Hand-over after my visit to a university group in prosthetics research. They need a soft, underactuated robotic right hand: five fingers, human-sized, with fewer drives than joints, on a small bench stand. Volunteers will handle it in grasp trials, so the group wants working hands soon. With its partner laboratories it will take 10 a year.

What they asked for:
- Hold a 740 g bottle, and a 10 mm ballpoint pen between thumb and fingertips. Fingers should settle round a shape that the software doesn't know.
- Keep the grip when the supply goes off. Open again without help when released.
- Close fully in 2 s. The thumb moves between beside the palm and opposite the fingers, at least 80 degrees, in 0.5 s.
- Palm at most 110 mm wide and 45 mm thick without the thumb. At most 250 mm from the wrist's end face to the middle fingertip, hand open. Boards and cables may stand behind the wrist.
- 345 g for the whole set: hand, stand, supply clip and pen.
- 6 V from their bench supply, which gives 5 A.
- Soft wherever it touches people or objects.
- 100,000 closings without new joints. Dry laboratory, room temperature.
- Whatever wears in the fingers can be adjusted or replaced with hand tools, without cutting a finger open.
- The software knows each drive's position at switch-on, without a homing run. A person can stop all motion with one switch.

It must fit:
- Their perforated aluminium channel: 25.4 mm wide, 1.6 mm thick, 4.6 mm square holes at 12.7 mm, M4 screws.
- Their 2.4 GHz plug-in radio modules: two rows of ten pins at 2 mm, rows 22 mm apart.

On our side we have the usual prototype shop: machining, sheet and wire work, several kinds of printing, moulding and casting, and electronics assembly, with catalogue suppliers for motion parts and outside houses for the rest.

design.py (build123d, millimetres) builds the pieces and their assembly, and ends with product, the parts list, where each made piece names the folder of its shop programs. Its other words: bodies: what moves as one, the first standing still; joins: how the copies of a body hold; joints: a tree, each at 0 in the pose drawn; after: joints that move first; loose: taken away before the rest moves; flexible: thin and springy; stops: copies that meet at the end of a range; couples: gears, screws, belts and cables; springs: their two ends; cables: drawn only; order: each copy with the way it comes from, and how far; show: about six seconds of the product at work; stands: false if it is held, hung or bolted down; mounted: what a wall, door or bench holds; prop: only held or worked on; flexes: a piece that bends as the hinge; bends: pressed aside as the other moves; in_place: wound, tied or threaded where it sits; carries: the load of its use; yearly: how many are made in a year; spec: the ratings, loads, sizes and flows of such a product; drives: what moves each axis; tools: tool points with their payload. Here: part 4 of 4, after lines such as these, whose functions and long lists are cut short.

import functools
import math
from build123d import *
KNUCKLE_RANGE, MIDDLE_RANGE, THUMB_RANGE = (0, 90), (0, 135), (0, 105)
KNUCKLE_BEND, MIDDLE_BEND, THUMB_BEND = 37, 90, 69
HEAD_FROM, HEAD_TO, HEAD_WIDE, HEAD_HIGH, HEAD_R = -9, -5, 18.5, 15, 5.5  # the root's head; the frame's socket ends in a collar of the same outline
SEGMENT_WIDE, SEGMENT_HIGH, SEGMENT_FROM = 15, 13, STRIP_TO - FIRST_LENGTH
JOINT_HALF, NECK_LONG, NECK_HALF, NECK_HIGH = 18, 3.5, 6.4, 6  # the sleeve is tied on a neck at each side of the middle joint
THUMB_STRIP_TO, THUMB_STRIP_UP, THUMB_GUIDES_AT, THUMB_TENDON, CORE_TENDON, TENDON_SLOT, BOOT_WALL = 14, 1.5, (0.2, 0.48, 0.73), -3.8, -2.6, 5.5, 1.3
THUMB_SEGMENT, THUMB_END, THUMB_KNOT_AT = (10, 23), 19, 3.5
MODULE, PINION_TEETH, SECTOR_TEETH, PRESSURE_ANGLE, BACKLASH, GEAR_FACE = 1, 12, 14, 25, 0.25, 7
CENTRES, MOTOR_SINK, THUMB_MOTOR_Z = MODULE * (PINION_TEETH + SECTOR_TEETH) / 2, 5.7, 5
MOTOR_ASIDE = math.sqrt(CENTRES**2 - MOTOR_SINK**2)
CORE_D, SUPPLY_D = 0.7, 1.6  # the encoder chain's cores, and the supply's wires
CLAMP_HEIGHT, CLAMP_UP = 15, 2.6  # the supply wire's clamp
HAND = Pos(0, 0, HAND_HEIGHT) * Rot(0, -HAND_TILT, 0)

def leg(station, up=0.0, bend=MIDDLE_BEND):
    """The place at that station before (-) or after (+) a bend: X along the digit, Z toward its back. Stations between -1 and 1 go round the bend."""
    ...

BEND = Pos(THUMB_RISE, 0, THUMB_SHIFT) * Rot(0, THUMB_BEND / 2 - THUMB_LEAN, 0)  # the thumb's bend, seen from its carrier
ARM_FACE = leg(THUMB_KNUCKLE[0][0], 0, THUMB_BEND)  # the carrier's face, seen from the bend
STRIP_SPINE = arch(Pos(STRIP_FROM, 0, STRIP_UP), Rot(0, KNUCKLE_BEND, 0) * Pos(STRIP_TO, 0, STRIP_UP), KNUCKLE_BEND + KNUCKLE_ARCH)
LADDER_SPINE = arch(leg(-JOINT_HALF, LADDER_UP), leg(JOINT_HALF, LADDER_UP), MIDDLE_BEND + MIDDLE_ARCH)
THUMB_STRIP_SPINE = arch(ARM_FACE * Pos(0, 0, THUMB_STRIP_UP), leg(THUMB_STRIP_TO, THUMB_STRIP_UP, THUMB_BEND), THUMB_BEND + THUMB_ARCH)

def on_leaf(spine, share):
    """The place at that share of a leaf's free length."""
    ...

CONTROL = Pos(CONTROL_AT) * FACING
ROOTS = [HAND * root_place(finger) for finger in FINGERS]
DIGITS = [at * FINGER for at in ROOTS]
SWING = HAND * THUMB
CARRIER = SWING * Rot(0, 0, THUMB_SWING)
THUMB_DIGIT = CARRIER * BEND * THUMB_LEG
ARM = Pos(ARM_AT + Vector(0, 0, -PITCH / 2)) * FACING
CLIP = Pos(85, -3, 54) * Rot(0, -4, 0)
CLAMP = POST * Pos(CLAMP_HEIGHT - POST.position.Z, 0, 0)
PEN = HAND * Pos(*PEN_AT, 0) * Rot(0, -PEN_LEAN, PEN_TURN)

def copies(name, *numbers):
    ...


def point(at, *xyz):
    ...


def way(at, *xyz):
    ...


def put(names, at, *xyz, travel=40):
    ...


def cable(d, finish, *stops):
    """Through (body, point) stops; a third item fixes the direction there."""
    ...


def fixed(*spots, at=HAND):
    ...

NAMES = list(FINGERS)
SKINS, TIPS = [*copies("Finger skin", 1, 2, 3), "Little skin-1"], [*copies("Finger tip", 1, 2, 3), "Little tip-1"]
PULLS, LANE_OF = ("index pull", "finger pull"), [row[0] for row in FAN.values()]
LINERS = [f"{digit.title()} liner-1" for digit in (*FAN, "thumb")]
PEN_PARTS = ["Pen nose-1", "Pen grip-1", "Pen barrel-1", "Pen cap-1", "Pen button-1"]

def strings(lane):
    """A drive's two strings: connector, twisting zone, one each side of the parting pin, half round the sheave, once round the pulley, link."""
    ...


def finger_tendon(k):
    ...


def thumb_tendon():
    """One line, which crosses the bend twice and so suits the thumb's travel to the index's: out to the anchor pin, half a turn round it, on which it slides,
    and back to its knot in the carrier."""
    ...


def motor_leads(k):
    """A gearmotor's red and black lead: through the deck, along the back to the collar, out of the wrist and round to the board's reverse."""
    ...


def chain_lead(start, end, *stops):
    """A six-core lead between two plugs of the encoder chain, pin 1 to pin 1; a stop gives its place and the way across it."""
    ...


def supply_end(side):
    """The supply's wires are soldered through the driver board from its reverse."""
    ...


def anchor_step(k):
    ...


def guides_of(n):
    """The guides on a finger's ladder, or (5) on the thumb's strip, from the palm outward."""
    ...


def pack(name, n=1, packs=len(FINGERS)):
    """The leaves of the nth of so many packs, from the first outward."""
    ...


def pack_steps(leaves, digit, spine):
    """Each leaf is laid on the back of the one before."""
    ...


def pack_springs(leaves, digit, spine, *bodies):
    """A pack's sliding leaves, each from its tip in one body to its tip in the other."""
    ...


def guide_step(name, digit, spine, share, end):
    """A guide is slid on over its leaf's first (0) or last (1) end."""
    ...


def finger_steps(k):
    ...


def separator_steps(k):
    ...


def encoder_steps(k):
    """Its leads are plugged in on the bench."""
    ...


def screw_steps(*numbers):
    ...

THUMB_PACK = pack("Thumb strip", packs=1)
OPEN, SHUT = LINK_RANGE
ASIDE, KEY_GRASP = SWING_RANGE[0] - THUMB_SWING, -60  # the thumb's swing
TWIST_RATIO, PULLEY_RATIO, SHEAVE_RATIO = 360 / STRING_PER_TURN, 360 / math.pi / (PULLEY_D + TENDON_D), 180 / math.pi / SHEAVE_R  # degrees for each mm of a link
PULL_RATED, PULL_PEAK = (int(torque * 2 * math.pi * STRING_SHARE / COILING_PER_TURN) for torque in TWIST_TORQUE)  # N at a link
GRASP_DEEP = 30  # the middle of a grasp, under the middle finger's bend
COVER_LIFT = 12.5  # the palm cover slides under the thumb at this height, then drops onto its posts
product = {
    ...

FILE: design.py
    # Skin, sleeve, sponge and knuckle are fast to both halves of a joint, and bend with its flexure
    "springs": [*({"copy": soft, "from": [f"{name} first", point(DIGITS[k] * leg(-JOINT_HALF))], "to": [f"{name} end", point(DIGITS[k] * leg(JOINT_HALF))]}
                  for k, name in enumerate(NAMES) for soft in (SKINS[k], f"Finger sleeve-{k + 1}", f"Sponge-{k + 1}")),
                *({"copy": f"Finger knuckle-{k + 1}", "from": ["palm", point(ROOTS[k], HEAD_TO, 0, 0)], "to": [f"{name} first", point(DIGITS[k] * leg(SEGMENT_FROM))]} for k, name in enumerate(NAMES)),
                {"copy": "Thumb knuckle-1", "from": ["thumb carrier", point(CARRIER * BEND * ARM_FACE)], "to": ["thumb", point(THUMB_DIGIT, THUMB_SEGMENT[0], 0, 0)]},
                # A flexure's sliding leaves are seated in both halves too, and bend with its first leaf
                *(leaf for k, name in enumerate(NAMES) for leaf in (*pack_springs(pack("Knuckle strip", k + 1), ROOTS[k], STRIP_SPINE, "palm", f"{name} first"),
                                                                    *pack_springs(pack("Ladder", k + 1), DIGITS[k], LADDER_SPINE, f"{name} first", f"{name} end"))),
                *pack_springs(THUMB_PACK, CARRIER * BEND, THUMB_STRIP_SPINE, "thumb carrier", "thumb")],
    "bends": [[f"Finger sleeve-{k + 1}", other] for k in range(4) for other in (f"First segment-{k + 1}", SKINS[k], f"Tie-{2 * k + 1}", f"Guide ring-{2 * k + 1}")],
    "stops": [{"joint": pull, "at": at, "between": [f"Link-{k + 1}", other]} for k, pull in enumerate(PULLS) for at, other in ((OPEN, "Motor bracket-1"), (SHUT, f"Separator-{k + 1}"))],
    # A finger's two joints share one tendon and have no fixed ratio: these are those of a free closing, which takes 3.9 + 8.1 mm of tendon from the flat hand to the pose as drawn
    # and ends with the tip at the palm. When an object holds the middle joint back, the knuckle goes through the rest of its range.
    # The strings shorten by twisting, faster toward the end
    "couples": [
        {"follows": "swing motor", "drive": "thumb swing", "ratio": -SECTOR_TEETH / PINION_TEETH, "between": ["Thumb pinion-1", "Thumb carrier-1"]},
        *({"follows": f"{pull} {part}", "drive": pull, "ratio": ratio, "cable": True} for pull in PULLS for part, ratio in (("motor", TWIST_RATIO), ("return", SHEAVE_RATIO), ("encoder", PULLEY_RATIO))),
        {"follows": "thumb bend", "drive": PULLS[0], "ratio": (THUMB_RANGE[0] - THUMB_BEND) / OPEN, "cable": True},  # its doubled tendon takes about 2 x 6 mm to the pose as drawn, and 2 x 3 from there to 105 degrees
        *({"follows": f"{name} {part}", "drive": PULLS[LANE_OF[k]], "ratio": bend / -OPEN, "cable": True} for k, name in enumerate(NAMES)
          for part, bend in (("knuckle", KNUCKLE_BEND), ("middle joint", MIDDLE_BEND))),
    ],
    # A twisting shaft would stall at 0.064 N m. At the second stage's lead its link gets 42 N rated and 101 N at the limit of 1 A; in the first turns, where the lead
    # is finer, the controller ends the pull at a lower current, for the same force. Without the separate command for a full grasp it ends a pull
    # at 0.8 of these currents, and so at 81 N. The liners pass on 85%.
    # At the peak the sheave bears 210 N of its static rating of 220, and the thrust bearing 120 N.
    # The thumb's gearbox would stall at 0.49 N m; its driver limits it to 0.6 A and 0.18 N m, which the printed pinion and its D-bore bear
    "drives": [
        {"joint": "thumb swing", "by": ["Swing motor-1", "Swing shaft-1"], "rated": 0.12, "peak": 0.19, "speed": 510},
        *({"joint": pull, "by": [f"String motor-{k + 1}", f"String shaft-{k + 1}"], "rated": PULL_RATED, "peak": PULL_PEAK, "speed": 15} for k, pull in enumerate(PULLS)),
    ],
    # The payload is that of the whole hand round a bottle, not of one fingertip: the digits are closed at the current limit, and are then held by the strings.
    # Less their own flexures, three fingers press with 3.2 N each and the index with 5.9 N, and the palm pad presses back with the same 15.5 N.
    # The bottle's 7.3 N so need a friction of 0.24 on skins and pad
    "tools": [{"on": "Finger tip-2", "at": point(DIGITS[1], 0, 0, -GRASP_DEEP), "payload_kg": 0.74}],
    # Rails: 6 V from a 5 A bench supply by the red and black pair, through a fast 2.5 A fuse and a P-channel FET against swapped leads.
    #        With all three motors stalled and chopped the hand takes 1.7 A, and 2.8 A for a moment.
    #        3.3 V, 0.15 A, from the control board's regulator; 6 V, behind a 0.5 A fuse of its own, and 3.3 V cross on the flat cable.
    # Index and thumb motor, finger motor, swing motor: one DRV8833 each, both bridges in parallel, limited to 1, 1 and 0.6 A; red and black leads to J2, J3 and J4.
    # Encoders: three AS5045 in one daisy chain, swing to index to fingers to J5, each lead from one board's way out to the next one's way in.
    # The controller reads them and the motor currents over the flat cable.
    # No brakes: twisted strings and the 298:1 gearbox hold by themselves. The red stop switch opens the drivers' wake line, which cuts all three drives whatever the controller does.
    "cables": [
        *strings(0), *strings(1), *(finger_tendon(k) for k in range(4)), thumb_tendon(), *(lead for k in range(3) for lead in motor_leads(k)),
        *chain_lead(2, 4, (-9.2, -0.5, 33, 1, 1, 0), (-11.5, 5, 35.5, 1, 0, 0), (-12, 10.5, 35, 1, 0, 0), (-10.5, 12.7, 31, 1, 0, 1), (-3, 12.9, 28, 0, 0, 1), (10, 12.9, 28, 0, 0, 1),
                    (23, 13.4, 26.5, 1, 0, 2), (30.5, 13.9, 20, 1, 0, 0), (30.5, 13.9, 13, 2, 0, -1)),
        *chain_lead(0, 5, (2.5, 14.5, 7.5, 1, 0, -1), (0, 14.9, -0.5, 1, 0, 0), (2.5, 14.3, -8.5, 1, 0, 1)),
        *chain_lead(1, 3, (30, 13.9, -11, 0, 0, 1), (33.5, 13.2, -10.5, 0, 0, 1), (37, 11, -9, 0, 0, 1), (39.5, 6, -4, 1, 0, 1), (43, 0, 6, 1, 0, -1), (48, -4, 15, 1, 0, -1), (55, -6, 20, 0, 0, 1),
                    (70, -5.5, 20.5, 0, 0, 1), (77, -5, 25, -3, 0, 4), (83, -5, 28, 0, 0, 1), (87.3, -4.7, 24, 3, 0, 1)),
        cable(SUPPLY_D, "red plastic", *supply_end(1), *fixed((80.4, 7.5, 123), (84, 4, 114), (87, -2, 100), (84.3, -1, 84), (83.5, -2, 68), at=Location()), ("palm", point(CLIP, 0, 0, 4))),
        cable(SUPPLY_D, "black plastic", *supply_end(-1), *fixed((78.6, 8.5, 121.5), (86.5, 6, 112), (94.7, 0, 102), (89.3, 2, 88.5), (93.7, 3, 70), (102.6, 2, 52.5), (99, 1, 36), (98.5, 14, 28), at=Location()),
              *(("palm", point(CLAMP, x, 0, CLAMP_UP), [0, 0, -1]) for x in (4, -4)), *fixed((104, 24, 3), (114, 18, 1), at=Location())),
        cable(2.4, "red plastic", ("palm", point(CLIP, 0, 0, -39)), *fixed((90, 0, 6), (98, 10, 1.3), at=Location())),
    ],
    "order": [
        {"put": ["Stand post-1"]},
        put(copies("Stand bolt", 1, 2), ARM, 0, 0, -1), put(copies("Spacer", 1, 2), ARM, 0, 0, 1), put(["Stand arm-1"], ARM, 0, 0, 1), put(copies("Nut", 1, 2), ARM, 0, 0, 1),
        *(step for k in range(4) for step in finger_steps(k)), *separator_steps(0), *separator_steps(1), *(encoder_steps(k) for k in range(3)),
        {"group": "thumb knuckle", "steps": [
            *pack_steps(THUMB_PACK, CARRIER * BEND, THUMB_STRIP_SPINE), put(["Thumb knuckle-1"], THUMB_DIGIT, 0, 1, 0),
            *(guide_step(name, CARRIER * BEND, THUMB_STRIP_SPINE, share, 1) for name, share in zip(guides_of(5), THUMB_GUIDES_AT))]},
        {"group": "thumb", "steps": [
            {"put": ["Thumb core-1"]}, anchor_step(4), put(["Thumb skin-1"], THUMB_DIGIT, 0, 1, 0),
            put(["@thumb knuckle"], CARRIER * BEND * on_leaf(THUMB_STRIP_SPINE, 1), -1, 0, 0), put(["Thumb carrier-1"], CARRIER * BEND * on_leaf(THUMB_STRIP_SPINE, 0), -1, 0, 0)]},
        {"group": "swing motor", "steps": [{"put": ["Swing motor-1", "Swing shaft-1"]}, put(["Thumb pinion-1"], SWING, 0, 0, -1), put(["Magnet-3"], SWING, 0, 0, -1)]},
        {"group": "thumb drive", "steps": [
            {"put": ["Thumb bracket-1"]}, put(["@swing motor"], SWING, 1, 0, 0), put(["Motor strap-1"], SWING, 1, 0, 0), *screw_steps(14, 15), put(["@encoder 3"], SWING, 0, 0, -1), *screw_steps(13),
            put(["@thumb"], SWING, MOTOR_SINK, -MOTOR_ASIDE, 0), put(["Swing pin-1"], SWING, 0, 0, -1)]},
        {"group": "string drives", "steps": [  # the strings are run, and the tendons tied to the links, on the bench
            {"put": ["Motor bracket-1"]}, put(copies("Link", 1, 2), HAND, 1, 0, 0),
            *(put([f"String motor-{n}", f"String shaft-{n}"], HAND, -1, 0, 0) for n in (1, 2)), put(copies("Motor screw", 1, 2, 3, 4), HAND, 1, 0, 0),
            put(copies("Connector", 1, 2), HAND, 1, 0, 0), *(put([f"@separator {n}"], HAND, 1, 0, 0) for n in (1, 2)),
            put(["@spindle 1", "@spindle 2"], HAND, 0, 1, 0), put(copies("Pulley", 1, 2), HAND, 0, -1, 0)]},
        {"group": "palm cover", "steps": [{"put": ["Palm cover-1"]}, put(["Palm pad-1"], HAND, 0, -1, 0)]},
        {"group": "back cover", "steps": [{"put": ["Back cover-1"]}, put(["Back pad-1"], HAND, 0, 1, 0)]},
        {"group": "driver", "steps": [
            {"put": ["Driver board-1"]}, put(["Chain socket-4", "Ribbon socket-1"], HAND, 0, -1, 0), put(copies("Motor socket", 1, 2, 3), HAND, 0, 1, 0)]},
        {"group": "hand", "steps": [
            {"put": ["Frame-1"]}, put(copies("Insert", 1, 2, 3, 4), HAND, 0, -1, 0), put([*copies("Insert", 5, 6, 7, 8), "Wrist insert-1"], HAND, 0, 1, 0),
            put(["@string drives"], HAND, 0, -1, 0), *screw_steps(5, 6, 7, 8, 9, 10),
            # Each liner is pushed in from its far end: a finger's through its empty socket, the thumb's through the fin, which the eyelet then shuts
            {"put": LINERS, "in_place": "threaded"}, {"put": ["Eyelet-1"], "path": [[4 * v for v in way(SWING, 0, 0, 1)], [0, -40, 0]]},
            put(["@encoder 1", "@encoder 2"], HAND, 0, 1, 0), *screw_steps(11, 12), put(["@thumb drive"], HAND, 0, -1, 0, travel=60), *screw_steps(16, 17),
            # The tendons are led through the digits and tied off at their anchor pins, the thumb's at its carrier, with the links on their open stops, before the palm is shut
            *(put([f"@{name}"], ROOTS[k], 1, 0, 0) for k, name in enumerate(NAMES)), *screw_steps(1, 2, 3, 4), {"put": [*copies("Knot", 1, 2, 3, 4), "Thumb knot-1"], "in_place": "tied"},
            {"put": ["@palm cover"], "path": [[0, -COVER_LIFT, 0], [60 * v for v in way(HAND, 0, 0, -1)], [0, -60, 0]]}, put(copies("Cover screw", 1, 2, 3, 4), HAND, 0, -1, 0),
            put(["@back cover"], HAND, 0, 1, 0), put(copies("Cover screw", 5, 6, 7, 8), HAND, 0, 1, 0), put(["Upper edge pad-1"], HAND, 0, 0, 1), put(["Lower edge pad-1"], HAND, 0, 0, -1),
            put(["@driver"], HAND, 1, 0, 0), *screw_steps(18),
            put(copies("Motor plug", 1, 2, 3), HAND, 0, 1, 0), put(["Chain plug-4"], HAND, 0, 0, 1), {"put": ["Wire tape-1"], "in_place": "wound"}]},
        put(["@hand"], HAND, 0, -1, 0), put(["Washer-1"], HAND, 0, 1, 0), put(["Wrist screw-1"], HAND, 0, 1, 0),
        {"group": "control", "steps": [
            {"put": ["Control board-1"]}, put(["Stop switch-1"], CONTROL, 0, 0, 1), put(["Radio-1", "Antenna-1", "Antenna socket-1"], CONTROL, 0, 0, 1), put(["Ribbon socket-2", "Controller-1"], CONTROL, 0, 0, -1), put(["Tape-1"], CONTROL, 0, 0, -1)]},
        put(["@control"], CONTROL, 0, 0, 1), {"put": ["Ribbon-1", "Ribbon end-1", "Ribbon end-2"], "in_place": "threaded"},
        put(["Wire clamp-1"], CLAMP, 0, 0, 1, travel=10), put(["Supply clip-1"], CLIP, 0, 0, -1, travel=10), put(PEN_PARTS, PEN, 0, 0, 1, travel=150),
    ],
    "show": [
        {"move": {PULLS[0]: -2, PULLS[1]: -2}, "seconds": 0.4}, {"move": {"pen": 150}, "seconds": 0.5},
        {"move": {PULLS[0]: OPEN, PULLS[1]: OPEN}, "seconds": 0.7}, {"move": {"thumb swing": ASIDE}, "seconds": 0.6},
        {"move": {PULLS[1]: SHUT}, "seconds": 1.1}, {"move": {PULLS[0]: 4}, "seconds": 0.9},
        {"move": {PULLS[0]: OPEN, PULLS[1]: OPEN}, "seconds": 1.1}, {"move": {"thumb swing": 0}, "seconds": 0.5}, {"move": {"pen": 0}, "seconds": 0.5},
        {"move": {PULLS[0]: 0, PULLS[1]: 0}, "seconds": 0.8},
    ],
    "carries": [{"on": ["Palm cover-1"], "newtons": 7.3}],  # 740 g, which the digits press onto the palm and share with it
    "stands": False,
    "mounted": ["Stand post-1"],  # clamped to the bench at its foot
    "spec": {"grams": 345, "volts": 6},
}
